Hello,

We sell small song cartridges to children from five years up. We now want a toy that plays them and puts on a show: a little robot that dances to the music, does the splits, swings its arms and spins round on the spot. We plan on 200,000 a year. It will sell for about 25 dollars, so it may cost us 7 dollars from the factory, without cells.

The cartridge exists already. It is 25 mm wide, 6 thick and 30 long, weighs 4 g and has eight pads at 2.54 mm pitch. It needs 3.3 V and drives a 32 ohm loudspeaker itself. A child must be able to pull it out with two fingers.

Standing ready in its box, arms raised, the robot may be 130 mm wide, 80 deep and 250 tall. With cells it should weigh no more than 320 g. It runs on 4.5 V from household cells, at about 2 W. Going down into the splits, spinning and coming up again should take 2.5 seconds at most, or it looks tired.

It is used indoors, on hard, level floors and tables, and must stand and dance there without help. We want one button to start a song, and a switch for off, music only, and music with dancing. The forearms should stay where a child sets them.

Children will hold a leg or an arm while it moves, and force the limbs when it is off. Nothing may break, and it should dance again afterwards.

EN 71 and EN 62115 apply. The cells may only be reached with a tool, and the screw must stay with its cover.

Kind regards

**Design reasoning**

**Down to the floor and up again**

The splits are the hard part, so I start there. If the hips turn about front-to-back axes and the feet have free wheels on axles the same way, the feet roll outward as the legs spread. I take legs of 73 mm from hip to axle and wheels of 13.8 mm radius. The legs stand 6 degrees out and swing 84 more, to level.

Wheels that roll sideways can't spin the robot. Driven feet would need motors in the legs and wires through the hips. Instead I put a small turntable under the pelvis, with its rubber pad 27 mm below the hips. The pad touches when 73 cos θ + 13.8 = 27, at about 80 degrees. With the legs level, the wheels hang 13 mm clear and the body can turn.

One motor or three? Two more motors of 17 g each bring my 280 g to 314 g before their gears, and each needs a driver. The cost aim settles it: one motor does everything.

It could drive a toothed sector on each hip, but then it must reverse at both ends and would run into a stop whenever the controller is late. A crank runs one way for ever, and its dead centres hold both poses. Its pin runs in the slot of a yoke that slides up and down. The yoke moves a pin on each hip lever, 9 mm from the hip axis. For 84 degrees the throw must be 9 × sin 42 = 6.0 mm.

Now the torque. The robot weighs 2.75 N. At about 120 degrees of crank angle the body moves some 41 mm per radian, so lifting it takes 2.75 × 0.041 = 0.11 N m before friction. A 130 size motor gives 0.7 N mm at its best. Through 283.5:1 and four meshes at 90% each, that is 0.13 N m. This is too close with plain bearings. More reduction doesn't help: a third more takes the whole move from 2.2 s to 2.6 s, over the limit. So two springs under the yoke are charged as the robot sinks. Together they push with 5 N standing and 15 N in the splits. At 120 degrees they give 12.5 N × 6.0 × sin 120 = 65 N mm, over half the lift. With friction I estimate 0.12 N m greased and 0.15 dry, so grease is part of the design.

The reduction is 9:32, 9:39 and 10:40 at module 0.5, then 10:46 at module 0.6. Acetal and nylon alternate along the train. The compound gears turn on 2 mm steel pins.

The output gear also drives the turntable, through a 10-tooth pinion and 15:13 bevels. That is 5.3 turns per crank turn. The pad is down for 76 degrees of the crank, which makes 1.1 turns. At full speed that would be a jerk, so a position switch tells the controller to slow the motor there. A second switch marks the standing pose.

The arms take their motion from the same hip pins, through a link to a 7.1 mm lever at each shoulder.

**What small hands will do**

A stalled motor puts 0.45 N m on the crank with fresh cells and 0.32 with used ones. A spring-loaded face clutch between output gear and crank lets go at about 0.22, with scatter up to 0.31, so it slips with fresh cells. On used ones the stiffest clutch isn't sure to, at 0.31 against 0.32: its scatter must be narrowed before release.

It can't help at the dead centres, where a forced leg pushes straight through the crank's axis. Each leg therefore has its own release: a 4 mm ball, pressed by 15 N into a 90 degree notch of the hip lever. 15 N × 11.4 mm gives 0.17 N m, and friction raises that to as much as 0.3. The hip needs half the weight on a 72 mm arm, 0.10 N m. A child feels the leg click out at 2 to 4 N on the foot, and it clicks in again when moved back.

Arms and turntable are lighter work, and squeezed O-rings let them slip. Another O-ring gives the elbow its friction. The elbow bends toward the head only, apart from 2 degrees, so that the hands clear the legs in the splits.

**Keeping it upright**

The wheels touch the floor only about 12 mm in front of and behind the hips' plane. Three AA cells weigh 69 g, a quarter of the robot. AAA cells would save about 35 g, but drain much sooner at 0.44 A. Standing upright behind the gearbox, the cells would centre at least 17 mm behind the hips. Lying front to back through the chest they average 7, which keeps the centre of mass 69/280 × 10 = 2.5 mm further forward. Gears and loudspeaker go in front as a counterweight. The start button sits on top of the head, 7.6 mm in front of the hips' plane, so a press goes down between the wheels.

**Making 200,000**

At this volume every plastic piece of our own is injection moulded. Shells and limbs are ABS, with walls of 1.8 and 1.5 mm. Gears, levers and yoke are acetal or nylon, and the hands are soft PVC so that the fingers bend. Openings for limbs and neck lie across the seams and lean 3 degrees, so the mould halves shut on each other there without slides. Only the helmet and the hands need a slide. Cell contacts are stamped and nickel plated, axles cold headed, springs coiled, and the turntable's pad is die cut. Motor, loudspeaker, switches, connectors, pins, balls, rings and screws are bought.

The main board lies level under the neck, with fuse, polarity guard, 3.3 V regulator, controller and motor bridge, which the model doesn't have yet. Eight wires go up the fixed neck to the cartridge's connector. Motor, loudspeaker and position switches plug in, and no wire crosses a moving joint.

The gearbox is a unit. Gears go in from the front and the lid is screwed on; it is turned over once for motor, legs, yoke and turntable, and run before it goes further. The chest shell then lies face down and takes loudspeaker, upper arms, gearbox, board, cell box and head, all from the back. The back shell closes it with four screws, plus two under the battery door. Forearms and hands follow. The door hooks in at the top and has one waisted screw. Its thread is driven once through a tight nylon washer in the door, which then keeps it there by the waist.

**Against the brief**

- Splits and arm swing: met by the linkage (legs to 6 + 84 = 90 degrees, arms through 110). Spin: 1.1 turns by gearing; to be tested, as the ring slips when the pad lands.
- Move in 2.5 s: 2.2 s calculated (284 degrees at 220 a second, plus 0.9 s for the spin), but the model's show takes 1 + 0.9 + 1 = 2.9 s, a miss: it must lose 0.4 s; to be tested on used cells.
- Size: met, 116 wide, 68 deep, 225 tall, within 130, 80 and 250.
- Mass: met, about 280 g estimated, against 320.
- 4.5 V: met with three cells. 2 W: open, as motor and electronics can draw 0.5 + 0.25 A, or 3.4 W; the average must be worked out and tested.
- Cartridge: met. Guides that close to 25.4 mm at its front end centre it, and 9.5 mm stands out of the finger notch. The contacts press with 8 × 0.7 = 5.6 N; at a friction of 0.3 on both faces, 3.4 N pulls it out.
- Button and three-position switch: met.
- Forearms stay put: to be tested.
- Standing and dancing unaided: to be tested. I estimate that it tips backward at 5 degrees on its wheels and at 12 on the turntable. The depth limit would allow a wider track; I chose slim feet, and this is the price. It stays open: the wheels must go further apart, unless the dance's jolts are shown to be smaller.
- Forced limbs, EN 71 and EN 62115: to be tested. Tool-only door: met. Screw that stays with it: to be tested, since a thread that went in through the soft washer might be worked out again, and would then need a tighter one.
- 7 dollars: not costed; all pieces and assembly must be priced before release. One motor, moulds nearly free of slides, plain bearings and standard bought parts serve it.

Two more weak spots. The motor's margin is thin: 0.12 N m against 0.13 greased, and none if the grease dries out. And grease that creeps into the turntable's O-ring would leave about a quarter of its grip, so the robot would turn less. The life test must watch both, but first the motor must be stronger or the friction lower, and the ring shielded from grease.

design.py (build123d, millimetres) builds the pieces and their assembly, and ends with product, the parts list, where each made piece names the folder of its shop programs. Its other words: bodies: what moves as one, the first standing still; joins: how the copies of a body hold; joints: a tree, each at 0 in the pose drawn; flexible: thin and springy; stops: copies that meet at the end of a range; loops: pins that close a linkage; couples: gears, screws, belts and cables; followers: pushed along until they touch; springs: their two ends; cables: drawn only; order: each copy with the way it comes from, and how far; show: about six seconds of the product at work; along: threaded on before the wire is fixed; yearly: how many are made in a year; spec: the ratings, loads, sizes and flows of such a product; drives: what moves each axis; tools: tool points with their payload. Part 1 of 4:

FILE: design.py
"""Hit Clips a dancing music player that does the splits, swings its arms and spins on a turntable.

Body pieces are drawn as seen from behind: x to the robot's right, y up from the hips, z toward its back, which is how their moulds open.
Limb pieces have x along the limb from their pivot. Outlines are lists of circles (x, y, r) that a line runs round; a negative r is an inside corner.
"""
import math
from functools import cache

from build123d import *


CUT = Mode.SUBTRACT
SIDES = (1, -1)


def both(half):
    """A symmetric outline from its right half, listed from the bottom up."""
    return half + [(-x, y, r) for x, y, r in half[::-1] if x]


def pair(x, y):
    return [(x, y), (-x, y)]


def polar(r, degrees, about=(0, 0)):
    return about[0] + r * math.cos(math.radians(degrees)), about[1] + r * math.sin(math.radians(degrees))


def heading(a, b):
    return math.degrees(math.atan2(b[1] - a[1], b[0] - a[0]))


def meeting(a, ra, b, rb, turn):
    """The point ra from a and rb from b, to the left (1) or right (-1) of the line from a to b."""
    d = math.dist(a, b)
    return polar(ra, heading(a, b) + turn * math.degrees(math.acos((ra ** 2 + d ** 2 - rb ** 2) / (2 * ra * d))), a)


# Moulding
WALL = 1.8  # torso and helmet
THIN = 1.5  # limbs, head, door and gearbox
RIB = 1.0
DRAFT = 1.5
CORE_DRAFT = 0.7  # bosses, ribs and bores
SHUT_OFF = 3  # lean of a window's edges, along which the halves of the mould shut on each other
ROOT_R, RIB_ROOT_R = 0.7, 0.5  # inside corners of walls, and of ribs and bosses
PLAY = 0.2  # running fits
SLIP = 0.1  # located fits
TIGHT = 0.04  # the motor's pinion, and the wheels before the knurl adds its height
SNUG = 0.015  # the gear pins, which lie between blind bores
PRESSED = 0.08  # the door's washer
LIP_H = 1.2
LINE_W, LINE_DEPTH = 0.7, 0.45  # panel lines

# Screws and stakes
SCREW_D, SCREW_HEAD_D, SCREW_HEAD_H = 2.2, 4.2, 1.8
SCREW_L, SHORT_SCREW_L, SCREW_ROOM = 8, 6.5, 0.7  # lengths, and the room under the tip
PILOT_D, CLEAR_D, BOSS_D, SPIGOT_H = 1.65, 2.4, 4.6, 0.8
WELL_D, WELL_TUBE_D = 5.6, 8
DOOR_SCREW_D, DOOR_SCREW_L, DOOR_HEAD_D, DOOR_HEAD_H = 2.5, 10, 5, 2.1
DOOR_THREAD_L, DOOR_NECK_D, DOOR_WASHER = 4.5, 1.8, (5, 2, 0.5)
NUT_AF, NUT_H = 5, 2
STUD_D, STUD_HOLE_D, STAKE_D, STAKE_H = 1.5, 1.6, 2.6, 0.5

# Axes
HIP_X, LEG_L, WHEEL_R, STANCE = 24.3, 73, 13.8, 6
HIP_Z = WHEEL_R + LEG_L * math.cos(math.radians(STANCE))
SPLITS = 84  # swing of each leg
SHOULDER = (32, 61.4)
ARM_OUT, UPPER_ARM_L = 14, 27.2
ELBOW_SWING = (-42, 2)  # it bends toward the head only, so that the hands clear the legs in the splits

# Linkage
LEG_LEVER, LEG_PIN_D = 9, 4
ARM_LEVER, ARM_LEVER_LAG, ARM_PIN_D, CRANK_PIN_D = 7.1, 46, 2.5, 5
THROW = LEG_LEVER * math.sin(math.radians(SPLITS / 2))
LEG_PIN = polar(LEG_LEVER, 180 - SPLITS / 2, (HIP_X, 0))
ARM_PIN = polar(ARM_LEVER, 90 - ARM_OUT - ARM_LEVER_LAG, SHOULDER)
LINK_L = math.dist(LEG_PIN, ARM_PIN)
LINK_Z, LINK_W, LINK_EYES = (1.8, 3.8), 4, (1.8, 1.2)
LINK_STOP_R, LINK_STOP_WAY, LINK_STOP_W, LINK_STOP_Z = 11.1, -13, 1.4, 1  # ribs on the outer cell tubes, from the cell's axis
YOKE_T, YOKE_END, YOKE_BAR, YOKE_TOP, YOKE_PLAY = 2.8, 21.6, 4.8, 12.5, 0.15
YOKE_RIB_X, YOKE_RIB_T, YOKE_RIB_H, YOKE_RUN = 10.2, 1.5, 3, (-11, 18.5)
HORN_X, HORN_TOP, HORN_RUN = (10.5, 15), 29, (17, 30)
LIFT_SEATS, LIFT_X, LIFT_Z, LIFT_CUP, LIFT_ROD_L = (-11.4, 11.2), (3.6, -3.6), 4.65, 3, 15.5  # below the hips and on the yoke
LIFT_SPRING = dict(wire=0.6, outer=6, active_coils=20, free_length=34.5, fitted_length=round(THROW + LIFT_SEATS[1] - LIFT_SEATS[0], 2))  # each 2.5 N standing, 7.5 N in the splits

# Savers: forced by hand, a leg clicks out of its lever at 3 N on the foot, and an arm slips in its lever at 0.3 N on the hand
HIP_LEVER_R, HIP_LEVER_Z, HIP_EAR_R, HIP_SPINDLE_D, HIP_STUB_D, HIP_STUB_Z = 10.3, (-1.6, -5.8), 2.6, 3.9, 2.85, 8.2
BALL_D, BALL_X, BALL_Z = 4, 11.4, -3.4  # in a notch of 90 degrees
CHANNEL_WALL = 1.2  # of the ball's channel, and of the web that ties its mouth to the thigh's sides
HIP_SPRING = dict(wire=0.6, outer=4, active_coils=10, free_length=16.6, fitted_length=12)  # 15 N: holds 0.17 to 0.3 N m, and the hip carries 0.1
ARM_HUB_D, ARM_LEVER_D, ARM_LEVER_Z, ARM_EAR_R, ARM_EAR_Z, ARM_MOUTH_R = 7, 11.2, (1.6, -3.9), 2.4, -1.2, 10
LINK_MOUTH_R = 12.8  # the link passes an arm that is pushed down to its stop
ORING_CORD, ORING_SQUEEZE, ORING_SEAT_H = 1, 0.2, 1.5  # friction rings, fitted dry

# Cells, IEC LR6, standing front to back
CELL_D, CELL_L, CELL_NUB_D, CELL_NUB_H = 14.3, 50.3, 5.1, 1.2
CELLS = [(-17.2, 47.2), (0, 55.5), (17.2, 47.2)]
CELL_PITCH, CELL_SLOPE = math.dist(*CELLS[:2]), heading(*CELLS[:2])
CELL_BORE, CELL_CHANNEL_W, CELL_BOX_WALL = 14.8, 8, 1.3
CELL_SPRING = dict(wire=0.5, outer=4.8, active_coils=3, free_length=7, fitted_length=4.5)
STRIP_T, STRIP_R, STRIP_W, PAD_D, EYE_D, WIRE_HOLE_D = 0.3, 0.4, 3, 7.4, 6.4, 1.2
GUARD_AT, GUARD_L, GUARD_H = 4.2, 5, 1  # ribs keep the flat end of a reversed cell off each plus contact
BRIDGE_W, BRIDGE_STUD = 4.5, 2.2
TERMINAL_STUD, TERMINAL_TAB_Y, TERMINAL_TAB_L = 7, 3, 5
RETURN_WAY, RETURN_L, RETURN_RISER, RETURN_STUDS, RETURN_FOOT_D = 113, 12.7, 8.4, (5.6, -4.9), 6  # from the last cell's axis
RETURN_AT = polar(RETURN_L, RETURN_WAY, CELLS[2])
BOX_SCREWS, BOX_PEGS, BOX_PEG_D, BOX_PEG_H = pair(5.6, 45.2), pair(21, 48.5), 2.5, 3

# Torso
PELVIS = both([(17, -17.7, 3), (HIP_X, 0, 15), (28.2, 15.4, -0.8), (24.4, 22, 3)])
MID_BACK = both([(25.1, 17.8, 2), (27.6, 41, 2), (26, 52, 2)])
UPPER_BACK = both([(26.5, 47, 2.5), (24.2, 70, 2.5), (21.7, 78, 2.5)])
WINGS = both([(24.6, 12, 2), (38.4, 46.5, 1.8), (36.7, 51, 1.8), (28, 56, 2)])
TAIL_BAR = both([(19.6, -22.8, 1), (19.6, -18.6, 1)])
CHEVRON = both([(0, 38.5, -3.6), (17.4, 47.1, 13), (0, 59.5, 9.5)])
BACKPACK = both([(0, 38.5, -2.9), (17.4, 47.1, 13.6), (0, 59.5, 10.2)])
DOOR_PLATE = both([(22, 53, 2.3), (21.9, 66.4, 2.4)])
DOOR_SEAT = both([(22.4, 52, 4), (22.2, 66.9, 4.2)])
DOOR_SCREW = (0, 38)
DOOR_BOSS = [(*DOOR_SCREW, 5.2), (0, 49, 5.2)]
NUT_HOUSE = [(*DOOR_SCREW, 6.8), (0, 48, 6.8)]
ABDOMEN = both([(3.5, -20.3, 3), (12, -1, 7.5), (22.6, 17, 4), (23.5, 43.5, 4)])
PELVIS_Z, MID_Z, UPPER_Z, WING_Z, BAR_Z, PACK_Z = 12.5, 16, 21, 7.6, 22, 26
CHEST_Z, ABDOMEN_Z, COLLAR_Z, FRONT_BAR_Z = 27.5, 26, 24, 14
# outline, height, edge radius
BACK_STEPS = [(PELVIS, PELVIS_Z, 2.4), (MID_BACK, MID_Z, 1), (UPPER_BACK, UPPER_Z, 1.2), (WINGS, WING_Z, 1.2), (TAIL_BAR, BAR_Z, 0),
              (BACKPACK, PACK_Z, 0), (DOOR_SEAT, PACK_Z, 0), (NUT_HOUSE, PACK_Z, 0)]
CHEST_STEPS = [(PELVIS, PELVIS_Z, 2.4), (MID_BACK, MID_Z, 1), (UPPER_BACK, COLLAR_Z, 1.2), (WINGS, WING_Z, 1.2), (TAIL_BAR, FRONT_BAR_Z, 0),
               (BACKPACK, CHEST_Z, 2.4), (ABDOMEN, ABDOMEN_Z, 2)]
DOME_AT, DOME_R, DOME_FLAT_R, DOME_RIB_X, DOME_RIB_H = (0, 27.8), 15.7, 11.7, 5.9, 0.8
HIP_DOME_R, HIP_DOME_H, HIP_LINE_Y = 11.9, 7, 6.7
HIP_WELL_X, HIP_WELL_Z, HIP_PEG_D = 30.3, 15.5, 3
HIP_PIN_D, HIP_PIN_Z = 2.6, 17
CAP_R, CAP_SKIRT_Z, CAP_Z, CAP_FLAT_R, CAP_WELL_D, CAP_FLOOR_Z = 10.8, 5, 13.2, 4.2, 6.6, 7.8
CAP_RELIEFS, CAP_RELIEF_Z = pair(26.3, 55), 10.4
CAP_LINE_AT, CAP_WELL_EDGE = 5.7, 0.6
CAP_LINES = [[polar(run, ARM_OUT, polar(side * CAP_LINE_AT, 90 + ARM_OUT, SHOULDER)) for run in (1.5 * side - 2, 11)] for side in SIDES]
LOW_SCREWS, LOW_FLOOR_Z, LOW_WELL_D = pair(15.1, -15), 8, 5
PANEL_W, PANEL_H, PANEL_Y = 22.6, 14.1, -2.5
PANEL_PEGS, PANEL_PEG_D, PELVIS_RIB_X, PELVIS_RIB_Y = pair(8.2, -2.2), 2.2, 6.4, (-19, -11)
BAR_NOTCH_X, BAR_NOTCH_W, BAR_NOTCH_DEPTH, BAR_EDGE, CHEEK_Y = 4.8, 3, 1.4, 2, -11.6
COLLAR_LINE_X = 14.6
RIM_H, RIM_DIP = 2.3, (11, 19)
HOOK_W, HOOK_T, HOOK_Y, HOOK_HOUSE_W, HOOK_HOUSE_Y = 5.6, 1.2, 71.2, (11.6, 8.6), (69.2, 73.2)
TORSO_TOP, TORSO_BOTTOM = 80.5, -23.8
LEG_SLOT = (18.55, -26, 45, 8.15)  # at its roof
ARM_SLOT = (27.8, 47.4, 46, 76)  # at its roof
LID_PADS = pair(16, 22)
WIRE_FORKS, WIRE_Z = [(-16.6, 42.4, 3), (-7.6, 51.5, 2), (11.5, 49, 2)], -23.3  # under the cell box: x, y and the number of leads

# Door
DOOR_Z, DOOR_SKIRT_Z, DOOR_CHAMFER, DOOR_WELL_D, DOOR_FLOOR_Z = 37, 32, 5.8, 7, 31
DOOR_PANEL_INSET, DOOR_PANEL_H, DOOR_HOLE_D = 2, 0.8, 2.8
DOOR_CEILING = DOOR_Z - THIN
BOX_FLOOR = DOOR_CEILING - 2 * STRIP_T - CELL_L - CELL_SPRING["fitted_length"]
BOX_TOP = PACK_Z - WALL
RETURN_FOOT_Z = BOX_TOP + STRIP_T + CELL_SPRING["fitted_length"]

# Head
HEAD_Z, HEAD_R, HEAD_TOP, BROW_TOP, CHIN_Y, CHIN_R = -3.5, 16.8, 93.5, 95.7, 80.7, 11
HEAD_SCREW, HEAD_FLOOR_Z = (0, 85.9), -6
NECK_W, NECK_DEPTH, NECK_FLANGE, NECK_FLANGE_Y = 17, 11, 2, (76.8, 78.3)
EYES, EYE_SIZE, MOUTH_Y, MOUTH_SIZE = pair(6.2, 91.3), (8, 3.6), 85.3, (10, 1.6)
POCKET = both([(15.9, 94.7, 1), (15.9, 105, 1)])
CARTRIDGE_W, GUIDE_Y, GUIDE_Z = 25, 99, (10, 19)
POCKET_MOUTH_Z, POCKET_FLOOR_END, POCKET_FLOOR_Y, POCKET_LIP_Y = 26, 7, 95.5, 90
POCKET_RIB_X, POCKET_RIB_Y = 9, 102
POCKET_STOP_Z, POCKET_STOP_Y = 0, 97.2  # a cartridge 30 long stands 9.5 out of the finger notch
NOTCH_W, NOTCH_FLAT_W, NOTCH_DEPTH = 17.2, 6, 5.5
TUBES, TUBE_D, TUBE_BORE = pair(19.5, 89.6), 9.4, 7.3
VISOR_R, VISOR_TOP, EAR_L = 16.2, 105.2, 8.5

# Legs: rows are x, half width, half depth, fullness
THIGH = [(5, 7.3, 7, 2.8), (16, 7.6, 7.1, 2.8), (27, 7.6, 7.4, 2.8), (38, 7.6, 7.9, 2.7), (49, 7.4, 8.2, 2.6)]
CALF = [(28, 7.9, 7.2, 2.4), (37, 10, 8.3, 2.4), (46, 10.9, 9, 2.4), (55, 11, 9.4, 2.4), (64, 10.6, 9.2, 2.4), (LEG_L, 8.6, 8, 2.4)]
KNEE_X, KNEE_HALF_W, CALF_TIP, CALF_WAIST = 43.8, 3.2, (31.4, 7.3), (38, 6.1)
CALF_LINE = [(KNEE_X - 0.3, KNEE_HALF_W), (51.5, 5.3), (57.8, 12)]
KNEE_WALL_END = [(36, -3), (37.8, 5), (39.5, 6.5), (46, 7.5)]
THIGH_LINES, THIGH_SCREW_X, THIGH_FLOOR_Z = (20.6, 23.8), 30.4, 2.2
HIP_DRUM_R, HIP_DRUM_Z, JOURNAL_D, HIP_MOUTH_X = 12.2, 7.5, 6, 10.3
ANKLE_R, ANKLE_Z, SHIN_SCREW_X = 9.6, 8.8, 55
AXLE_D, AXLE_L, AXLE_KNURL, AXLE_HEAD_D, AXLE_HEAD_H, AXLE_Z = 3, 12.5, 4.2, 5, 1, 1.3
WHEEL_Z, WHEEL_TREAD, WHEEL_H, WHEEL_HUB_D = 10.4, 2.4, 5.6, 6.4  # on this track it tips backward at 5 degrees; on its turntable, at 12
WHEEL_RING_R, WHEEL_DIMPLE_D, WHEEL_EYE_D, WHEEL_TURNED = 9.2, 2.8, 5.4, {1: 18, -1: 45}

# Arms
UPPER_ARM = [(4, 4.6, 5, 3.2), (11.3, 5.6, 5.3, 3.2), (18.6, 6.3, 5.5, 3.2), (25.8, 5.1, 5, 3.2)]
UPPER_SCREW_X, UPPER_FLOOR_Z = 17.4, 2.8
ARM_DRUM_R, ARM_DRUM_Z, TONGUE_R, TONGUE_Z, ELBOW_PEG_D = 8.7, 5.5, 4.3, 2.6, 3
ELBOW_R, ELBOW_Z = 4.6, 6.2
ELBOW_TOOTH_R, ELBOW_TOOTH_W = 6.3, 2
# x, inner and outer side, inner and outer edge of the flat, height of the side, height of the flat
FOREARM = [(2.6, -6.1, 6.1, -4.4, 4.4, 3.4, 5.4), (10.6, -8.3, 8.5, -3.7, 3.7, 3.6, 8), (29.4, -8.3, 8.1, -3.7, 3.7, 3.6, 8),
           (32, -8, 5.6, -3.7, 2.6, 3.4, 7.2), (41.2, -4.4, 1, -3.2, 0, 2.4, 3.6)]
CUFF_X, GUARD_ARC = 32, [(31.6, 0), (35.2, -2.3), (42, -2.9)]
WRIST_SCREW_X, WRIST_FLOOR_Z, CUFF_LINE_X, FOREARM_DIMPLE = 25.4, 3.4, 21.6, (21.5, -4.9)
PALM, PALM_Z = [(34.7, 1, 2.2), (43, 0.4, 1.6)], 5.4
WRIST_W, WRIST_T, WRIST_EYE_R = 4, 3, 3.9
FINGERS, FINGER_D, FINGER_TIP_D = [(50.8, -3.6), (51.4, 0), (50.8, 3.6)], 2.6, 2.3
THUMB_ROOT, THUMB_TIP, THUMB_D, THUMB_TIP_D, THUMB_CREASE = (34.5, 2.2), (37.8, 8.8), 3.7, 3.2, 5.8

# Gearing, 283.5:1 from the motor to the crank; teeth, journals, slots and guides are greased
FINE, COARSE, BEVEL = 0.5, 0.6, 0.7  # modules
MOTOR_TEETH, PINION_TEETH, WHEEL_TEETH, OUTPUT_TEETH = 9, (9, 10, 10), (32, 39, 40), 46
SPIN_PINION_TEETH, SPIN_TEETH, SPINDLE_TEETH = PINION_TEETH[2], 15, 13
SHIFT, BACKLASH, PRESSURE_ANGLE = 0.35, 0.1, 20
TAKE_UP = 0.08  # the pins stand so much nearer, as the load parts the gears by the play in their bores
CENTRES = [module * (pinion + wheel) / 2 - TAKE_UP for module, pinion, wheel in zip((FINE, FINE, FINE, COARSE), (MOTOR_TEETH, *PINION_TEETH), (*WHEEL_TEETH, OUTPUT_TEETH))]
MOTOR_AT, CRANK_AT, SECOND_AT = (0, 28.5), (0, 5), (-1, 21.6)
FIRST_AT = meeting(MOTOR_AT, CENTRES[0], SECOND_AT, CENTRES[1], -1)
THIRD_AT = meeting(CRANK_AT, CENTRES[3], SECOND_AT, CENTRES[2], -1)
SPIN_AT = (0, CRANK_AT[1] - CENTRES[3])
RATIO = math.prod(WHEEL_TEETH) * OUTPUT_TEETH / (MOTOR_TEETH * math.prod(PINION_TEETH))
LAYER_A, LAYER_B, LAYER_C = (-9.7, -13.7), (-14.2, -16.8), (-17.6, -19.8)
GEAR_PIN_D, GEAR_PIN_END, GEAR_PINS = 2, -22.5, (12, 12, 16)
GEAR_PIN_ROOM = 0.3  # in the lid, for the scatter of the pins' places
GEAR_HUB_D, GEAR_STANDOUT, GEAR_DISH, MOTOR_PINION_Z = 4.2, 0.3, 1, (-12, -16.6)
CRANK_DISC_R, CRANK_DISC_Z, CRANK_JOURNAL_D, CRANK_SHAFT_D, CRANK_FLATS, CRANK_END = 8.6, (-1.8, -4.2), 8, 6, 4.4, -18.6
CLUTCH_T, CLUTCH_TEETH, CLUTCH_TOOTH_H, CLUTCH_FLANK, CLUTCH_R, CLUTCH_HUB_D = 1.2, 8, 0.6, 30, (7, 10.3), 8
CLUTCH_SPRING = dict(wire=0.9, outer=10.2, active_coils=2, free_length=10.3, fitted_length=5.6)  # 19 N: with the drag of its hub and mesh the clutch lets go at 0.22 N m
CLUTCH_FACE, CAP_COLLAR_H = LAYER_A[0] - CLUTCH_T, 1.2
OUTPUT_WEB = (CLUTCH_FACE - CLUTCH_TOOTH_H - SLIP, CRANK_END + CLUTCH_SPRING["fitted_length"])
SPIN_BEVEL_Z, SPIN_BEVEL_R, SPIN_JOURNAL_D, SPIN_STUB_D, SPIN_STUB_Z = (-3, -5.3), 5.7, 7.8, 3, -17
SPIN_SHAFT_D, SPIN_RING_D, SPIN_SHAFT_Z = 4.2, 4, (-8.9, -4.8)  # the ring is stretched on it, and the bevel slips at 0.02 N m
SPINDLE_BEVEL_Z, SPINDLE_BEVEL_R, SPINDLE_D, SPINDLE_FLATS, SPINDLE_KEY_L = (-3.5, -6.1), 5.1, 6.6, 4.4, 1.9
SPINDLE_PIN_D, SPINDLE_FLOAT = 2.8, 0.05
BRACKET_H, BRACKET_W, BRACKET_HUB_D, BRACKET_PEG_X, BRACKET_PEG_D, BRACKET_PEG_L = 3, 3.2, 5.6, 8.2, 2, 3.4
BRACKET_Y = LIFT_SEATS[0] - BRACKET_H / 2
TABLE_R, TABLE_TOP, TABLE_T, TABLE_PAD_T, TABLE_HUB_D = 16.5, -24.7, 1.3, 1, 11

# Gearbox
PLATE_Z, EAR_Z, LID_Z, GEARBOX_BOTTOM = 7.9, 10.4, -20.6, -21.4
GEARBOX_PLATE = both([(8.6, GEARBOX_BOTTOM + 3.4, 3.4), (*LOW_SCREWS[0], -3.7), (27.3, 0, 6.8), (26, 10, -2.3), (13, 26.6, 10.8), (6, 35.8, 3)])
GEARBOX_EAR = [(HIP_X, 0, 4.8), (HIP_WELL_X, 0, 3.2)]
GEARBOX_POSTS = pair(18.5, 27) + pair(8.6, -18)
LID_SCREWS = [(0, -18.2), (14, 32), (-16.5, 16)]
SPINDLE_BEARING = (GEARBOX_BOTTOM, SPIN_AT[1] + SPINDLE_BEVEL_Z[1] - PLAY)
MOTOR_COMB, SWITCH_COMB = (3.5, 39.1), (-22.6, 32.4)  # floors of the slots that grip the leads

# Motor, size 130
MOTOR_D, MOTOR_FLATS, MOTOR_L, MOTOR_CAP_L, MOTOR_TAB_L, MOTOR_TAB_X = 20.1, 15.1, 25, 5, 3, 6.6
MOTOR_SHAFT_D, MOTOR_SHAFT_L, MOTOR_BOSS_D, MOTOR_BOSS_H = 2, 9, 6.1, 1.6
MOTOR_Z, MOTOR_NEST_H, MOTOR_TAIL_D = 0.8 - PLATE_Z, 5, 10.6  # with room for a shaft of 9.4 and a rear boss of 10 x 2.3

# Speaker, 28 x 5
SPEAKER_D, SPEAKER_H, SPEAKER_RIM, SPEAKER_RIM_H, SPEAKER_TRAY = 28, 5, 2, 0.6, 2.6
SPEAKER_FLOOR, SPEAKER_CUP, SPEAKER_VENT = 22, 13.5, 2.2
SPEAKER_AT, SPEAKER_Z, SPEAKER_GAP, GRILLE_D, GRILLE_PITCH = (0, 36), -27.8, 1, 2.3, 3.6

# Boards and switches; on a board x is the robot's right and y its front
BOARD_W, BOARD_Y, BOARD_T, BOARD_TOP = 42, (-14.6, 17.6), 1.6, 70
BOARD_GRIP, BOARD_GRIP_L = 1.5, 4
SWITCH_X, SWITCH_STEP, SWITCH_BODY, SWITCH_LEVER = 11, 3, (15.6, 5, 6.6), (2, 3, 2)
SWITCH_Y = BOARD_TOP + SWITCH_BODY[2] / 2
SWITCH_AT = (SWITCH_X, BOARD_Y[0] + SWITCH_BODY[1] / 2)
SWITCH_PINS = [(x, y) for y in (-1.25, 1.25) for x in (-4.5, -1.5, 1.5, 4.5)]
SLOT_L, SLOT_W, KNOB_W, KNOB_Z, SLIDER_PLATE = 12, 2.6, 3, 23.5, (9, 5.4, 1.2)
PLAY_AT, PLAY_BODY, PLAY_H, PLAY_STEM_D, PLAY_TRAVEL = (0, 4.1), (6, 6, 3.7), 13, 3.5, 0.25  # on the socket board
PLAY_PINS = [(x, y) for y in (2.25, -2.25) for x in (-3.25, 3.25)]
BUTTON_D, BUTTON_TOP, BUTTON_FLANGE_D, BUTTON_FLANGE_Z, BUTTON_STOP = 6.4, 1.2, 8.2, (9.4, 10.4), 0.4  # it is pressed down, over the wheels
SENSOR_BODY, SENSOR_X, SENSOR_Y, SENSOR_HOLES, SENSOR_PEG_D = (5.8, 5, 6), -14.3, (34.2, 13.8), pair(1.5, -1.4), 1.2  # they tell standing and the splits
PLUNGER_X, PLUNGER_D, PLUNGER_TRAVEL, SENSOR_LUG_L, SENSOR_LUG_Z = 0.7, 2, 2, 2, 1.6
STRIKER = (-14.9, 22.7, -12.2, 24.5)  # on the yoke: it presses the upper plunger 0.8 and the lower one 1.6
SWITCH_HOLE_D, SOCKET_HOLE_D = 1, 0.8
PICO = dict(pitch=1.25, end=1.5, thick=3.2, deep=4.2, plugged=5.6, hole=0.5, tail=2.3)  # Molex PicoBlade
PH = dict(pitch=2, end=1.95, thick=4.5, deep=6, plugged=8, hole=0.75, tail=3.4)  # JST PH
# kind, ways, place, under the board, entered from the back
PLUGS = {"Neck": (PICO, 8, (-4.5, -9.8), False, True), "Cell": (PH, 2, (-14.5, -8), True, True), "Motor": (PH, 2, (13.5, 13.5), True, False),
         "Speaker": (PICO, 2, (-10, 13.5), True, False), "Sensor": (PICO, 3, (-16.2, 13.5), True, False)}
SOCKET_BOARD, SOCKET_BOARD_TOP, SOCKET_RIB_X = (24, 18, 1.2), 92.1, 11
CONTACTS = [((k - 3.5) * 2.54, -7.6) for k in range(8)]  # for the cartridge's eight pads
SOCKET_WIRES = [(x * side, y) for side in (-1, 1) for x, y in ((8.6, 2), (8.6, 4.6), (6.2, 2), (6.2, 4.6))[::-side]]
CONNECTOR_W, CONNECTOR_Y, CONNECTOR_H = 20.4, (-9.6, 0.4), 3.2
CONTACT_T, CONTACT_R, CONTACT_W, CONTACT_TAIL_W, CONTACT_TAIL_L = 0.2, 0.6, 1.2, 0.6, 2.2
CONTACT_LEGS, CONTACT_BENDS = (0.2, 5.6, 5.4, 2.8), (-90, 150, 70)  # drawn free: the cartridge presses each down by 1.4, with 0.7 N
WIRE_D, NECK_WIRE_D = 0.9, 0.7


def outline(rounds, inset=0.0, z=0.0, least=0.3):
    """The line round a list of circles, anticlockwise, set in by inset; no corner gets sharper than least."""
    way = lambda a: Vector(math.cos(a), math.sin(a), 0)
    normals = [math.atan2(b[1] - a[1], b[0] - a[0]) - math.acos((a[2] - b[2]) / math.dist(a[:2], b[:2])) for a, b in zip(rounds, rounds[1:] + rounds[:1])]
    arcs = []
    for (x, y, r), a, b in zip(rounds, normals[-1:] + normals, normals):
        turn = (b - a) % math.tau if r > 0 else -((a - b) % math.tau)
        size = max(r - inset, least) if r > 0 else min(r - inset, -0.1)
        centre = Vector(x, y, z) - way(a + turn / 2) * ((size - (r - inset)) / math.cos(turn / 2))
        arcs.append([centre + way(a + turn * k / 2) * size for k in range(3)])
    return Wire([e for arc, to in zip(arcs, arcs[1:] + arcs[:1]) for e in (Edge.make_three_point_arc(*arc), Edge.make_line(arc[2], to[0]))])


def rounded_end(solid, z, edge):
    end = [e for e in solid.edges() if abs(e.start_point().Z - z) + abs((e @ 0.5).Z - z) < 1e-5]
    return solid.fillet(edge, end) if edge else solid


def slab(rounds, z0, z1, inset=0.0, edge=0.0, draft=DRAFT):
    """An outline drawn from z0 to z1 with draft, its far edge rounded."""
    lean, least = abs(z1 - z0) * math.tan(math.radians(draft)), edge + 0.1
    if not draft:
        return rounded_end(Solid.extrude(Face(outline(rounds, inset, z0, least)), (0, 0, z1 - z0)), z1, edge)
    return rounded_end(Solid.make_loft([outline(rounds, inset, z0, least + max(lean, 0)), outline(rounds, inset + lean, z1, least - min(lean, 0))], ruled=True), z1, edge)


def oblong(x0, y0, x1, y1, r=0.2):
    (x0, x1), (y0, y1) = sorted((x0, x1)), sorted((y0, y1))
    return [(x1 - r, y0 + r, r), (x1 - r, y1 - r, r), (x0 + r, y1 - r, r), (x0 + r, y0 + r, r)]


def oval(x, y, length, width):
    return [(x + side * (length - width) / 2, y, width / 2) for side in SIDES]


def block(x0, y0, x1, y1, z0, z1, draft=CORE_DRAFT):
    """A rib, or the room of a notch, narrower at z1."""
    (x0, x1), (y0, y1), lean = sorted((x0, x1)), sorted((y0, y1)), abs(z1 - z0) * math.tan(math.radians(draft))
    return Solid.make_loft([Wire.make_polygon([(x0 + k, y0 + k, z), (x1 - k, y0 + k, z), (x1 - k, y1 - k, z), (x0 + k, y1 - k, z)]) for k, z in ((0, z0), (lean, z1))], ruled=True)


def window(x0, y0, x1, y1, z0, z1):
    """The room of an opening that has these sizes at z1, and widens toward z0 as a shut-off must."""
    return block(x0, y0, x1, y1, z1, z0, -SHUT_OFF)


def figure(points, plane=Plane.XY):
    """A face through points; a pair of points is an arc through the first to the second."""
    at, edges = points[0], []
    for step in [*points[1:], points[0]]:
        way = step if isinstance(step[0], tuple) else (step,)
        if math.dist(at, way[-1]) > 1e-9:
            spots = [plane.from_local_coords(p) for p in (at, *way)]
            edges.append(Edge.make_three_point_arc(*spots) if len(way) == 2 else Edge.make_line(*spots))
        at = way[-1]
    return Face(Wire(edges))


def turned(profile, at=(0, 0), side=1):
    """A profile of (r, z) revolved about z; side -1 turns it over."""
    return Pos(*at) * Rot(0, 0, 97) * Solid.revolve(figure(profile, Plane(origin=(0, 0, 0), x_dir=(1, 0, 0), z_dir=(0, -side, 0))), 360, Axis.Z)


def post(at, d, z0, z1, draft=CORE_DRAFT, lead=0.0):
    """A boss, peg or hole that is d across at z1 and wider at z0; lead chamfers a peg's tip."""
    root, way = d / 2 + abs(z1 - z0) * math.tan(math.radians(draft)), math.copysign(lead, z1 - z0)
    return turned([(0, z0), (root, z0), (d / 2, z1 - way), (d / 2 - lead, z1), (0, z1)], at)


def bore(at, d, z0, z1, lead=0.3, draft=CORE_DRAFT):
    """A seat that is d across at z1, entered at z0 through a chamfer; short ones are straight."""
    way, mouth = math.copysign(lead, z1 - z0), d / 2 + (abs(z1 - z0) > 3) * (abs(z1 - z0) - lead) * math.tan(math.radians(draft))
    return turned([(0, z0), (mouth + lead, z0), (mouth, z0 + way), (d / 2, z1), (0, z1)], at)


def well(at, top, floor, foot, d=WELL_D, spigot=SPIGOT_H):
    """Room for a screw's head and shank, with a seat at the foot for the boss of the other half."""
    mouth, seat = d / 2 + (top - floor) * math.tan(math.radians(CORE_DRAFT)), (BOSS_D + SLIP) / 2
    low = [(CLEAR_D / 2, foot + spigot), (seat, foot + spigot), (seat, foot + 0.3), (seat + 0.3, foot), (0, foot)] if spigot else [(CLEAR_D / 2, foot), (0, foot)]
    return turned([(0, top), (mouth, top), (d / 2, floor), (CLEAR_D / 2, floor), *low], at)


def stud(at, z, way, staked):
    """A stud through a contact strip: with its head, or as moulded."""
    neck = STRIP_T + 0.02
    if staked:
        head = [(STUD_D / 2, neck), (STAKE_D / 2, neck), (STAKE_D / 2, neck + STAKE_H), (0, neck + STAKE_H)]
    else:
        head = [(r, neck + STAKE_H * (STAKE_D / STUD_D) ** 2) for r in (STUD_D / 2, 0)]
    return Pos(0, 0, z) * turned([(0, -0.5), (STUD_D / 2, -0.5), *head], at, way)


def joined(solids):
    return solids[0].fuse(*solids[1:]).clean()


def creases(solid, room=False):
    """The edges at which two faces meet in a sharp inside corner; of a room, those that will, once it is cut out."""
    found = []
    for edge in solid.edges():
        normals = [face.normal_at(edge @ 0.5) for face in solid.faces() if edge in face.edges()]
        if len(normals) == 2 and normals[0].get_angle(normals[1]) > 45 and solid.is_inside(edge @ 0.5 + (normals[0] - normals[1]) * 0.02) != room:
            found.append(edge)
    return found


def rooted(wall, z, r=RIB_ROOT_R):
    """A wall, rib or boss with a round all along its root, where it stands on the level z."""
    way, box = math.copysign(1, wall.center().Z - z), wall.bounding_box()
    floor = block(box.min.X - 3, box.min.Y - 3, box.max.X + 3, box.max.Y + 3, z, z - way * 50, 0)
    whole = joined([wall, floor])
    root = next(face for face in whole.faces() if face.inner_wires() and abs(face.center().Z - z) < 1e-5).inner_wires()[0]
    return whole.fillet(r, root.edges()).cut(floor)


def limb(rows, side, inset=0.0, past=0.0):
    """Half a limb along x, lofted through its rows; past takes it beyond the parting."""
    sections, slope = [], math.tan(math.radians(DRAFT))
    for x, wide, deep, full in rows:
        wide, deep, points = wide - inset, deep - inset + past, []
        for degrees in (0, 18, 36, 54, 72, 90, 108, 126, 144, 162, 180):
            c, s = polar(1, degrees)
            k = (abs(c) ** full + abs(s) ** full) ** (-1 / full)
            points.append(Vector(x, k * c * (wide - slope * deep * k * s), side * (k * s * deep - past)))
        ends = [Vector(0, -slope, side * way).normalized() * (deep * math.pi / 10) for way in SIDES]
        sections.append(Wire([Edge.make_spline(points, ends, parameters=list(range(11)), scale=False), Edge.make_line(points[-1], points[0])]))
    return Solid.make_loft(sections)


def line_cutter(points, z0, z1):
    """A wall as wide as a panel line, along a straight line or an arc; it widens toward z1."""
    path = Edge.make_three_point_arc(*points) if len(points) == 3 else Edge.make_line(*points)
    across = lambda t, half: tuple(path @ t + (path % t).cross(Vector(0, 0, half)))[:2]
    run = lambda half, t: (across(0.5, half), across(t, half)) if len(points) == 3 else across(t, half)
    edge = lambda half, z: figure([across(0, half), run(half, 1), across(1, -half), run(-half, 0)], Plane.XY.offset(z)).outer_wire()
    return Solid.make_loft([edge(LINE_W / 2 - 0.05, z0), edge(LINE_W / 2 - 0.05 + abs(z1 - z0) * math.tan(math.radians(1)), z1)], ruled=True)


def upright(solid, x=0.0, y=0.0, z=0.0):
    """Stands something that was drawn about z on the robot's vertical."""
    return Pos(x, y, z) * Rot(-90, 0, 0) * solid


def tube(outer, inner, length):
    with BuildPart() as part:
        with BuildSketch():
            Circle(outer / 2)
            Circle(inner / 2, mode=CUT)
        extrude(amount=length)
    return part.part


# Torso shells

def shoulder_cap(x, side, inset=0.0):
    r, top = CAP_R - inset, CAP_Z - inset
    skirt, flat = (r - CAP_SKIRT_Z * math.tan(math.radians(DRAFT)), CAP_SKIRT_Z), (CAP_FLAT_R - inset / 4, top)
    crown = (flat[0] + 0.7 * (skirt[0] - flat[0]), skirt[1] + 0.67 * (top - skirt[1]))
    return turned([(0, 0), (r, 0), skirt, (crown, flat), (0, top)], (x, SHOULDER[1]), side)


def hip_dome(x, side, inset=0.0):
    ball = (HIP_DOME_R ** 2 + HIP_DOME_H ** 2) / (2 * HIP_DOME_H)
    arc = [polar(ball - inset, a, (0, PELVIS_Z + HIP_DOME_H - ball)) for a in (19, 55, 90)]
    return turned([(0, arc[0][1]), arc[0], (arc[1], (0, arc[2][1]))], (x, 0), side)


def motor_dome(inset=0.0):
    r, top, flat = DOME_R - inset, PACK_Z - inset, DOME_FLAT_R - inset / 2
    edge = (r, UPPER_Z - inset / 3)
    crown = (flat + 0.65 * (r - flat), edge[1] + 0.6 * (top - edge[1]))
    return turned([(0, WING_Z), (r + 0.5, WING_Z), edge, (crown, (flat, top)), (0, top)], DOME_AT)


def tail_bar(inset=0.0):
    """The skid under the back, with a rounded lower edge."""
    bar = slab(TAIL_BAR, 0, BAR_Z - (inset + BAR_NOTCH_DEPTH * inset / WALL / 1.5), inset, draft=1)
    low = bar.edges().group_by(Axis.Z)[-1].sort_by(Axis.Y)[0]
    if inset:
        return bar
    nose = figure([(TORSO_BOTTOM - 1, BAR_Z - BAR_EDGE - 0.5), (low.center().Y - 0.02, BAR_Z - BAR_EDGE - 0.5),
                   ((low.center().Y + 0.7, BAR_Z - 0.7), (low.center().Y + BAR_EDGE + 0.5, BAR_Z + 0.02)), (TORSO_BOTTOM - 1, BAR_Z + 1)], Plane.YZ.offset(-25))
    return bar.cut(Solid.extrude(nose, (50, 0, 0)))


@cache
def torso_body(side, inset=0.0):
    """The back (1) or the chest (-1) as one solid; set in by the wall, it is the room inside."""
    parts = [tail_bar(inset) if side > 0 and rounds is TAIL_BAR else slab(rounds, 0, side * (high - inset), inset, edge and max(edge - inset, 0.4))
             for rounds, high, edge in (BACK_STEPS if side > 0 else CHEST_STEPS)]
    parts += [f(x * way, side, inset) for f, x in ((shoulder_cap, SHOULDER[0]), (hip_dome, HIP_X)) for way in SIDES]
    if inset:  # the tail bar opens into the pelvis, and the walls end bluntly inside the shoulder caps
        parts += [post(at, 2 * (4 - inset), 0, side * (CAP_RELIEF_Z - inset), DRAFT) for at in CAP_RELIEFS]
        parts.append(block(-TAIL_BAR[0][0] + 0.85, TAIL_BAR[0][1] + 1.5, TAIL_BAR[0][0] - 0.85, PELVIS[0][1], 0, side * (PELVIS_Z - inset)))
    if inset and side > 0:  # and the motor's dome into the backpack
        parts.append(slab(both([(9.6, 36.4, 4), (10, 47, 4)]), 0, UPPER_Z + 3 - inset, inset))
    if side > 0:
        return joined([*parts, motor_dome(inset)])
    r, top = SPEAKER_D / 2 + 2 * SLIP + WALL - inset, SPEAKER_GAP - SPEAKER_Z + WALL - inset
    return joined([*parts, rounded_end(post(SPEAKER_AT, 2 * r, -UPPER_Z, -top, DRAFT), -top, max(WALL - inset, 0.3))])


def torso_rim(inset, z0, z1):
    """What lies inside the seam between the shells, set in by inset."""
    with BuildPart() as rim:
        with BuildSketch(Plane.XY.offset(z0)):
            for rounds in (PELVIS, MID_BACK, UPPER_BACK, WINGS, TAIL_BAR, BACKPACK):
                add(Face(outline(rounds, inset)))
            with Locations((0, TAIL_BAR[1][1] - 0.5)):
                Rectangle(2 * TAIL_BAR[0][0] - 1.7, 4)
            with Locations(*pair(*SHOULDER)):
                Circle(CAP_R - inset)
        extrude(amount=z1 - z0)
    return rim.part


def torso_openings(side):
    """Notches in a shell's rim for legs, arms, neck and turntable."""
    start, neck = -2 * side, HEAD_Z + side * (NECK_DEPTH / 2 + SLIP)
    slots = (LEG_SLOT, HIP_DRUM_Z + 0.5), (ARM_SLOT, ARM_DRUM_Z + 0.25)
    limbs = [window(x0 * way, y0, x1 * way, y1, start, side * deep) for (x0, y0, x1, y1), deep in slots for way in SIDES]
    half = NECK_W / 2 + (SLIP if side > 0 else SLIP / 2)
    return [*limbs, window(-half, TORSO_TOP - 3, half, TORSO_TOP + 2, start, neck), upright(post((0, 0), TABLE_HUB_D + 1, 0, 4.5, 0), y=TORSO_BOTTOM - 2)]


def board_grips(side):
    """Two grooved blocks that hold one edge of the main board."""
    edge, root = (-BOARD_Y[0], UPPER_Z + 4) if side > 0 else (-BOARD_Y[1], -COLLAR_Z)
    mouth, half = edge - side * BOARD_GRIP_L * (1 if side > 0 else 2), BOARD_W / 2
    groove = block(-half - PLAY, BOARD_TOP - BOARD_T - 0.15, half + PLAY, BOARD_TOP + 0.15, mouth - side, edge + side * 0.05, 0.55)
    return [block(way * (half - BOARD_GRIP), BOARD_TOP - BOARD_T - THIN, way * (half + THIN), BOARD_TOP + THIN, root, mouth).cut(groove) for way in SIDES]


def hip_sockets(side):
    return [post(at, WELL_TUBE_D - 0.6, side * (PELVIS_Z + HIP_DOME_H), side * EAR_Z) for at in pair(HIP_WELL_X, 0)]


def hip_hollows(side):
    """The ringed dimple in the outer part of each hip dome, and under it the socket for a peg of the gearbox."""
    ring = [(0, 25), (WELL_D / 2, 25), (WELL_D / 2 - 0.2, HIP_WELL_Z), (1.3, HIP_WELL_Z), (1, HIP_WELL_Z - 0.4), (0, HIP_WELL_Z - 0.4)]
    return [s for at in pair(HIP_WELL_X, 0) for s in (turned(ring, at, side), bore(at, HIP_PEG_D + SLIP, side * EAR_Z, side * (HIP_WELL_Z - WALL)))]


def torso_lines(side):
    """Panel lines over the hip domes and the shoulder caps."""
    lines, belly = [], [slab(ABDOMEN, 0, -ABDOMEN_Z, -0.3)] if side < 0 else []
    for way in SIDES:
        for y in (HIP_LINE_Y, -HIP_LINE_Y):
            lines.append(line_cutter([(way * (HIP_X - 11), y), (way * (HIP_X + 11), y)], side * (PELVIS_Z + 0.3), side * 20).cut(hip_dome(way * HIP_X, side, LINE_DEPTH), *belly))
        for ends in CAP_LINES:
            lines.append(line_cutter([(way * x, y) for x, y in ends], side * (WING_Z + 0.3), side * 15).cut(shoulder_cap(way * SHOULDER[0], side, LINE_DEPTH)))
    return lines


def hook_window():
    return block(-HOOK_W / 2 - 0.3, HOOK_HOUSE_Y[0] - 0.8, HOOK_W / 2 + 0.3, HOOK_Y + 0.8, UPPER_Z - 3, PACK_Z + HOOK_T + PLAY)


RETURN_TERMINAL = Pos(*RETURN_AT, BOX_TOP)
PLUS_TERMINAL = Pos(*CELLS[0], BOX_FLOOR) * Rot(0, 0, CELL_SLOPE)


def terminal_window():
    """Where the return terminal and its spring come through to the door."""
    tail = block(0, -STRIP_W / 2 - 0.3, TERMINAL_STUD + STRIP_W / 2 + 0.3, TERMINAL_TAB_Y + 0.4, WALL + 0.5, -0.5, 0)
    return RETURN_TERMINAL * joined([post((0, 0), EYE_D + 0.6, WALL + 0.5, -0.5, 0), tail])

def make_back_shell():
    with BuildPart() as shell:
        add(torso_body(1))
        # rim round the door's plate, with two dips and the house for the door's hook
        rim = slab(DOOR_SEAT, PACK_Z, PACK_Z + RIM_H, PACK_Z * math.tan(math.radians(DRAFT)))
        rim = rim.cut(slab(DOOR_PLATE, PACK_Z + 4, PACK_Z, -0.4, draft=1), slab(CHEVRON, PACK_Z + 4, PACK_Z, -0.3, draft=1), block(-30, 40, 30, 53, PACK_Z + 4, PACK_Z),
                      *(block(way * RIM_DIP[0], 66, way * RIM_DIP[1], 74, PACK_Z + 4, PACK_Z + RIM_H - 1, 10) for way in SIDES))
        add(rim)
        add(slab(both([(wide / 2 - 0.8, y + way * 0.8, 0.8) for wide, y, way in zip(HOOK_HOUSE_W, HOOK_HOUSE_Y, SIDES)]), UPPER_Z - 0.5, PACK_Z + RIM_H + 0.4, edge=0.4))
        # ribs over the motor dome, cheeks of the tail bar
        for way in SIDES:
            add(motor_dome(-DOME_RIB_H) & block(way * DOME_RIB_X - RIB / 2, 5, way * DOME_RIB_X + RIB / 2, DOOR_SCREW[1] - 0.5, PELVIS_Z - 1, PACK_Z + 1, 0))
            with BuildSketch(Plane.YZ.offset(way * (TAIL_BAR[0][0] + 0.5))):
                Polygon((TAIL_BAR[1][1] - 1, PELVIS_Z - 1), (CHEEK_Y, PELVIS_Z - 1), (CHEEK_Y - 0.3, PELVIS_Z + 3.5), (TAIL_BAR[1][1], BAR_Z - 0.3), (TAIL_BAR[1][1] - 1, BAR_Z - 0.3), align=None)
            extrude(amount=-way * THIN)
        # the room inside, less screw tubes, sockets, board grips and the rings that bear on the gearbox
        fittings = [post(at, WELL_TUBE_D + 1, CAP_Z, ARM_DRUM_Z + PLAY) for at in pair(*SHOULDER)]
        fittings += [post(at, LOW_WELL_D + 2 * RIB, BAR_Z, LOW_FLOOR_Z - 2) for at in LOW_SCREWS]
        fittings += [post(at, WELL_TUBE_D + 0.8, MID_Z + 4, PLATE_Z + THIN).cut(post(at, WELL_D + RIB, PLATE_Z, MID_Z - WALL)) for at in GEARBOX_POSTS[:2]]
        fittings += [block(x - 0.6, PELVIS_RIB_Y[0], x + 0.6, PELVIS_RIB_Y[1], PELVIS_Z - 1, PLATE_Z + THIN + SLIP) for x in (PELVIS_RIB_X, -PELVIS_RIB_X)]
        add(torso_body(1, WALL).cut(*fittings, *hip_sockets(1), *board_grips(1)), mode=CUT)
        add(torso_rim(WALL / 2 - 0.05, 0, LIP_H + PLAY), mode=CUT)  # rebate for the lip
        add(torso_openings(1), mode=CUT)
        add([well(at, UPPER_Z, CAP_FLOOR_Z, ARM_DRUM_Z + PLAY, CAP_WELL_D) for at in pair(*SHOULDER)], mode=CUT)
        add([bore(at, CAP_WELL_D, CAP_Z, CAP_Z - 1, CAP_WELL_EDGE) for at in pair(*SHOULDER)], mode=CUT)
        add([well(at, BAR_Z + 1, LOW_FLOOR_Z, LOW_FLOOR_Z - 2, LOW_WELL_D) for at in LOW_SCREWS], mode=CUT)
        add(hip_hollows(1), mode=CUT)
        # under the door
        add([post(at, CELL_BORE + 0.6, PACK_Z + 1, BOX_TOP - 0.5) for at in CELLS], mode=CUT)
        add([post(at, d, PACK_Z + 1, BOX_TOP - 0.5) for at, d in ((DOOR_SCREW, DOOR_HOLE_D), *((at, CLEAR_D) for at in BOX_SCREWS))], mode=CUT)
        add([hook_window(), terminal_window()], mode=CUT)
        # switch slot, rating panel, notches of the tail bar, panel lines
        add(slab(oblong(SWITCH_X - SLOT_L / 2, SWITCH_Y - SLOT_W / 2, SWITCH_X + SLOT_L / 2, SWITCH_Y + SLOT_W / 2, 0.4), UPPER_Z + 0.2, UPPER_Z - WALL - 0.1, draft=0), mode=CUT)
        add(slab(oblong(-PANEL_W / 2, PANEL_Y - PANEL_H / 2, PANEL_W / 2, PANEL_Y + PANEL_H / 2, 0.8), PELVIS_Z + 0.2, PELVIS_Z - LINE_DEPTH, draft=15), mode=CUT)
        add([block(x - BAR_NOTCH_W / 2 - 0.3, TORSO_BOTTOM - 2, x + BAR_NOTCH_W / 2 + 0.3, -16, BAR_Z + 0.2, BAR_Z - BAR_NOTCH_DEPTH, 20) for x in (BAR_NOTCH_X, -BAR_NOTCH_X)], mode=CUT)
        add([block(x - 0.5, HOOK_Y, x + 0.5, TORSO_TOP + 1, UPPER_Z + 0.1, UPPER_Z - 0.5, 15) for x in (COLLAR_LINE_X, -COLLAR_LINE_X)], mode=CUT)
        add(torso_lines(1), mode=CUT)
    return shell.part


def make_chest_shell():
    seat, box_foot = SPEAKER_Z - SPEAKER_GAP, BOX_FLOOR - THIN
    with BuildPart() as shell:
        add(torso_body(-1))
        fittings = [post(at, WELL_TUBE_D + 1, -CAP_Z, -ARM_DRUM_Z - PLAY) for at in pair(*SHOULDER)]
        fittings += [post(at, 3, -ABDOMEN_Z, LID_Z - THIN) for at in LID_PADS]
        fittings += [post(at, BOX_PEG_D + 2.8, 1 - CHEST_Z, box_foot) for at in BOX_PEGS]
        fittings += [block(x + way * (leads * WIRE_D + SLIP) / 2, y - 1, x + way * (leads * WIRE_D / 2 + 1.4), y + 1, 1 - CHEST_Z, box_foot - PLAY) for x, y, leads in WIRE_FORKS for way in SIDES]
        fittings.append(post(SPEAKER_AT, SPEAKER_D + 2, seat - 1, SPEAKER_Z).cut(post(SPEAKER_AT, SPEAKER_D - 2 * SPEAKER_RIM, SPEAKER_Z + 1, seat)))
        add(torso_body(-1, WALL).cut(*fittings, *hip_sockets(-1), *board_grips(-1)), mode=CUT)
        add(torso_rim(WALL / 2 + 0.05, 0, LIP_H).cut(torso_rim(WALL, 0, LIP_H)))  # lip
        add(torso_openings(-1), mode=CUT)
        # screw posts; the arms turn on the upper two
        for places, root, top in ((pair(*SHOULDER), -ARM_DRUM_Z - 1, ARM_DRUM_Z + PLAY + SPIGOT_H), (LOW_SCREWS, 0.5 - PELVIS_Z, LOW_FLOOR_Z - 2 + SPIGOT_H)):
            add([post(at, BOSS_D - SLIP, root, top, lead=0.3) for at in places])
            add([bore(at, PILOT_D, top, top - SCREW_L + 0.5) for at in places], mode=CUT)
            add([turned([(0, -UPPER_Z), (1.3, -UPPER_Z), (0.95, top - SCREW_L - 1), (0, top - SCREW_L - 1)], at) for at in places], mode=CUT)
        add([post(at, CAP_WELL_D, -UPPER_Z, -CAP_FLOOR_Z) for at in pair(*SHOULDER)], mode=CUT)
        add(hip_hollows(-1), mode=CUT)
        add([bore(at, BOX_PEG_D + SLIP, box_foot, box_foot - BOX_PEG_H - 0.5) for at in BOX_PEGS], mode=CUT)
        # speaker grille, panel lines
        with Locations((*SPEAKER_AT, seat - WALL / 2)):
            for ring, count in enumerate((1, 6, 12, 18)):
                with PolarLocations(ring * GRILLE_PITCH, count):
                    Cylinder(GRILLE_D / 2, WALL + 0.2, mode=CUT)
        add(torso_lines(-1), mode=CUT)
    return shell.part


# Door, cell box and contacts

def door_body(inset=0.0):
    top, skirt, lean = DOOR_Z - inset, DOOR_SKIRT_Z - 0.45 * inset, (DOOR_SKIRT_Z - PACK_Z) * math.tan(math.radians(DRAFT))
    crown = Solid.make_loft([outline(CHEVRON, inset - lean, PACK_Z), outline(CHEVRON, inset, skirt), outline(CHEVRON, DOOR_CHAMFER + 0.37 * inset, top)], ruled=True)
    boss = slab(DOOR_BOSS, PACK_Z, top, inset, 0 if inset else 0.8)
    return joined([rounded_end(crown, skirt, THIN) if inset else rounded_end(crown, top, 0.8), boss])


BRIDGES = [Pos(*(Vector(a) + Vector(b)) / 2) * Pos(0, 0, z) * Rot(0, 0, heading(a, b)) for a, b, z in ((*CELLS[:2], DOOR_CEILING - STRIP_T), (*CELLS[1:], BOX_FLOOR))]


def bridge_studs(place):
    return [tuple((place * Pos(x, 0)).position)[:2] for x in (BRIDGE_STUD, -BRIDGE_STUD)]


def guards(at, degrees, floor, way):
    """Two ribs beside a plus contact, between which only a cell's nub fits."""
    return [Pos(*at) * Rot(0, 0, degrees) * block(-GUARD_L / 2, side * GUARD_AT, GUARD_L / 2, side * (GUARD_AT + 1.1), floor - way * 0.5, floor + way * GUARD_H) for side in SIDES]


def make_battery_door(staked=True):
    with BuildPart() as door:
        add(door_body())
        add(slab(DOOR_PLATE, PACK_Z, PACK_Z + THIN, edge=0.4))
        add(slab(DOOR_PLATE, PACK_Z + 1, PACK_Z + THIN + DOOR_PANEL_H, DOOR_PANEL_INSET, 0.4))
        fillet([e for e in creases(door.part) if abs(e.center().Z - (PACK_Z + THIN + DOOR_PANEL_H)) < 1e-3], ROOT_R)  # between crown and plate
        add(block(-HOOK_W / 2, HOOK_Y - 4, HOOK_W / 2, HOOK_Y, PACK_Z, PACK_Z + HOOK_T, 5))  # hook
        # the room inside, less the screw's boss and the post behind the foot of the return strip
        add(door_body(THIN).cut(rooted(post(DOOR_SCREW, DOOR_WELL_D + 2, DOOR_Z, PACK_Z), DOOR_CEILING, ROOT_R), post(RETURN_AT, 3.2, DOOR_Z, RETURN_FOOT_Z + STRIP_T)), mode=CUT)
        add([rounded_end(post(DOOR_SCREW, DOOR_WELL_D, DOOR_Z + 1, DOOR_FLOOR_Z), DOOR_FLOOR_Z, ROOT_R), post(DOOR_SCREW, DOOR_HOLE_D, DOOR_Z, PACK_Z, 0)], mode=CUT)
        washer_d, seat = DOOR_WASHER[0] - PRESSED, DOOR_FLOOR_Z - THIN
        add([bore(DOOR_SCREW, washer_d + 0.6, PACK_Z, seat - 1.2), bore(DOOR_SCREW, washer_d, seat - 1.2, seat)], mode=CUT)
        add(guards(CELLS[1], CELL_SLOPE, DOOR_CEILING, -1))
        add([stud(at, DOOR_CEILING, -1, staked) for at in bridge_studs(BRIDGES[0]) + [polar(r, RETURN_WAY, CELLS[2]) for r in RETURN_STUDS]])
    return door.part


def cell_tubes(grow, floor):
    """Three tubes and the channels between them."""
    channels = [slab([(*a, CELL_CHANNEL_W / 2 + grow + 0.4), (*b, CELL_CHANNEL_W / 2 + grow + 0.4)], BOX_TOP, floor, draft=0.55) for a, b in zip(CELLS, CELLS[1:])]
    return joined([*(post(at, CELL_BORE + 2 * grow, BOX_TOP, floor, 0.55) for at in CELLS), *channels])


def link_stop(side):
    """A rib that an arm link meets before its shoulder lever can be pushed over dead centre."""
    rib = block(CELL_BORE / 2, -LINK_STOP_W / 2, LINK_STOP_R, LINK_STOP_W / 2, BOX_TOP, LINK_STOP_Z, 0.55)
    return Pos(*CELLS[1 + side]) * Rot(0, 0, 90 + side * (LINK_STOP_WAY - 90)) * rib


def make_cell_box(staked=True):
    under, return_stud = BOX_TOP - THIN, polar(TERMINAL_STUD, 0, RETURN_AT)
    with BuildPart() as box:
        tubes = cell_tubes(CELL_BOX_WALL, BOX_FLOOR - THIN)
        add(rooted(rounded_end(tubes.fillet(CELL_BOX_WALL, creases(tubes)), BOX_FLOOR - THIN, ROOT_R + CELL_BOX_WALL), under, ROOT_R))
        add(slab(BACKPACK, BOX_TOP, under, WALL + 1))  # flange
        add([link_stop(side) for side in SIDES])
        add(slab(NUT_HOUSE, BOX_TOP, under, WALL + 1))
        add(slab([(*RETURN_AT, EYE_D / 2 + 0.2), (*return_stud, STRIP_W / 2 + 0.7)], BOX_TOP, under))  # ear for the return terminal
        add([post(at, BOX_PEG_D, BOX_FLOOR - 1, BOX_FLOOR - THIN - BOX_PEG_H, 0.5, 0.4) for at in BOX_PEGS])
        add(post(DOOR_SCREW, NUT_AF + 2.8, BOX_TOP - 0.5, BOX_TOP - NUT_H - THIN))
        add([post(at, BOSS_D, BOX_TOP - 0.5, BOX_TOP - SCREW_L) for at in BOX_SCREWS])
        add(rounded_end(cell_tubes(0, BOX_FLOOR), BOX_FLOOR, ROOT_R), mode=CUT)
        add([bore(at, PILOT_D, BOX_TOP, BOX_TOP - SCREW_L + RIB) for at in BOX_SCREWS], mode=CUT)
        with BuildSketch(Plane.XY.offset(BOX_TOP)):
            with Locations(DOOR_SCREW):
                RegularPolygon((NUT_AF + SLIP) / 2, 6, major_radius=False)
        extrude(amount=-NUT_H - SLIP, mode=CUT)
        add(post(DOOR_SCREW, DOOR_HOLE_D, BOX_TOP, BOX_TOP - 5, 0), mode=CUT)
        add(PLUS_TERMINAL * block(TERMINAL_STUD - 1.7, TERMINAL_TAB_Y - 0.9, TERMINAL_STUD + 1.7, TERMINAL_TAB_Y + 0.6, 0.5, -THIN - 0.5, 0), mode=CUT)
        add(guards(CELLS[0], CELL_SLOPE, BOX_FLOOR, 1) + guards(CELLS[2], -CELL_SLOPE, BOX_FLOOR, 1))
        add([stud(at, BOX_FLOOR, 1, staked) for at in [*bridge_studs(BRIDGES[1]), polar(TERMINAL_STUD, CELL_SLOPE, CELLS[0])]])
        add(stud(return_stud, BOX_TOP, 1, staked))
    return box.part


def folded(start, degrees, legs, bends, r, t, plane):
    """The side view of a bent strip: straight legs from start, joined by bends of inside radius r (positive to the left)."""
    at, left, right = start, [], []
    for leg, bend in zip(legs, (*bends, 0)):
        if not left:
            left.append((polar(t / 2, degrees + 90, at),))
            right.append((polar(t / 2, degrees - 90, at),))
        at = polar(leg, degrees, at)
        for edge, way in ((left, 90), (right, -90)):
            edge.append((polar(t / 2, degrees + way, at),))
        if bend:
            turn = math.copysign(90, bend)
            centre = polar(r + t / 2, degrees + turn, at)
            for edge, radius in ((left, r + t * (bend < 0)), (right, r + t * (bend > 0))):
                edge.append(tuple(polar(radius, degrees - turn + bend * k, centre) for k in (0.5, 1)))
            at, degrees = polar(r + t / 2, degrees - turn + bend, centre), degrees + bend
    back = [(step[0], before[-1]) if len(step) == 2 else before[-1] for before, step in zip(right, right[1:])][::-1]
    return figure([*(step if len(step) == 2 else step[0] for step in left), right[-1][-1], *back], plane)


def make_bridge():
    with BuildPart() as bridge:
        with BuildSketch():
            Rectangle(CELL_PITCH, BRIDGE_W)
            with Locations(*pair(CELL_PITCH / 2, 0)):
                Circle(PAD_D / 2)
            with Locations(*pair(BRIDGE_STUD, 0)):
                Circle(STUD_HOLE_D / 2, mode=CUT)
        extrude(amount=STRIP_T)
    return bridge.part


BEND = STRIP_R + STRIP_T
TERMINAL_LEGS = (TERMINAL_TAB_Y - BEND - STRIP_W / 2 + 0.5, TERMINAL_TAB_L - STRIP_R)
WIRE_HOLE_Z = STRIP_T - TERMINAL_TAB_L + 1.5
RETURN_DROP = DOOR_CEILING - STRIP_T - RETURN_FOOT_Z
RETURN_TAIL = STRIP_W / 2 - RETURN_STUDS[1]
RETURN_LEGS = (RETURN_TAIL + RETURN_RISER - STRIP_T / 2 - STRIP_R, RETURN_DROP - STRIP_T - 2 * STRIP_R, RETURN_L - RETURN_RISER - STRIP_T / 2 - STRIP_R)


def make_terminal():
    with BuildPart() as terminal:
        with BuildSketch():
            Circle(EYE_D / 2)
            Rectangle(TERMINAL_STUD + STRIP_W / 2, STRIP_W, align=(Align.MIN, Align.CENTER))
        extrude(amount=STRIP_T)
        side = Plane.YZ.offset(TERMINAL_STUD)
        extrude(folded((STRIP_W / 2 - 0.5, STRIP_T / 2), 0, TERMINAL_LEGS, (-90,), STRIP_R, STRIP_T, side), STRIP_W / 2, both=True)  # solder tab
        with Locations((TERMINAL_STUD, 0)):
            Hole(STUD_HOLE_D / 2)
        with Locations(Location((TERMINAL_STUD, TERMINAL_TAB_Y, WIRE_HOLE_Z), (90, 0, 0))):
            Cylinder(WIRE_HOLE_D / 2, 2, mode=CUT)
    return terminal.part
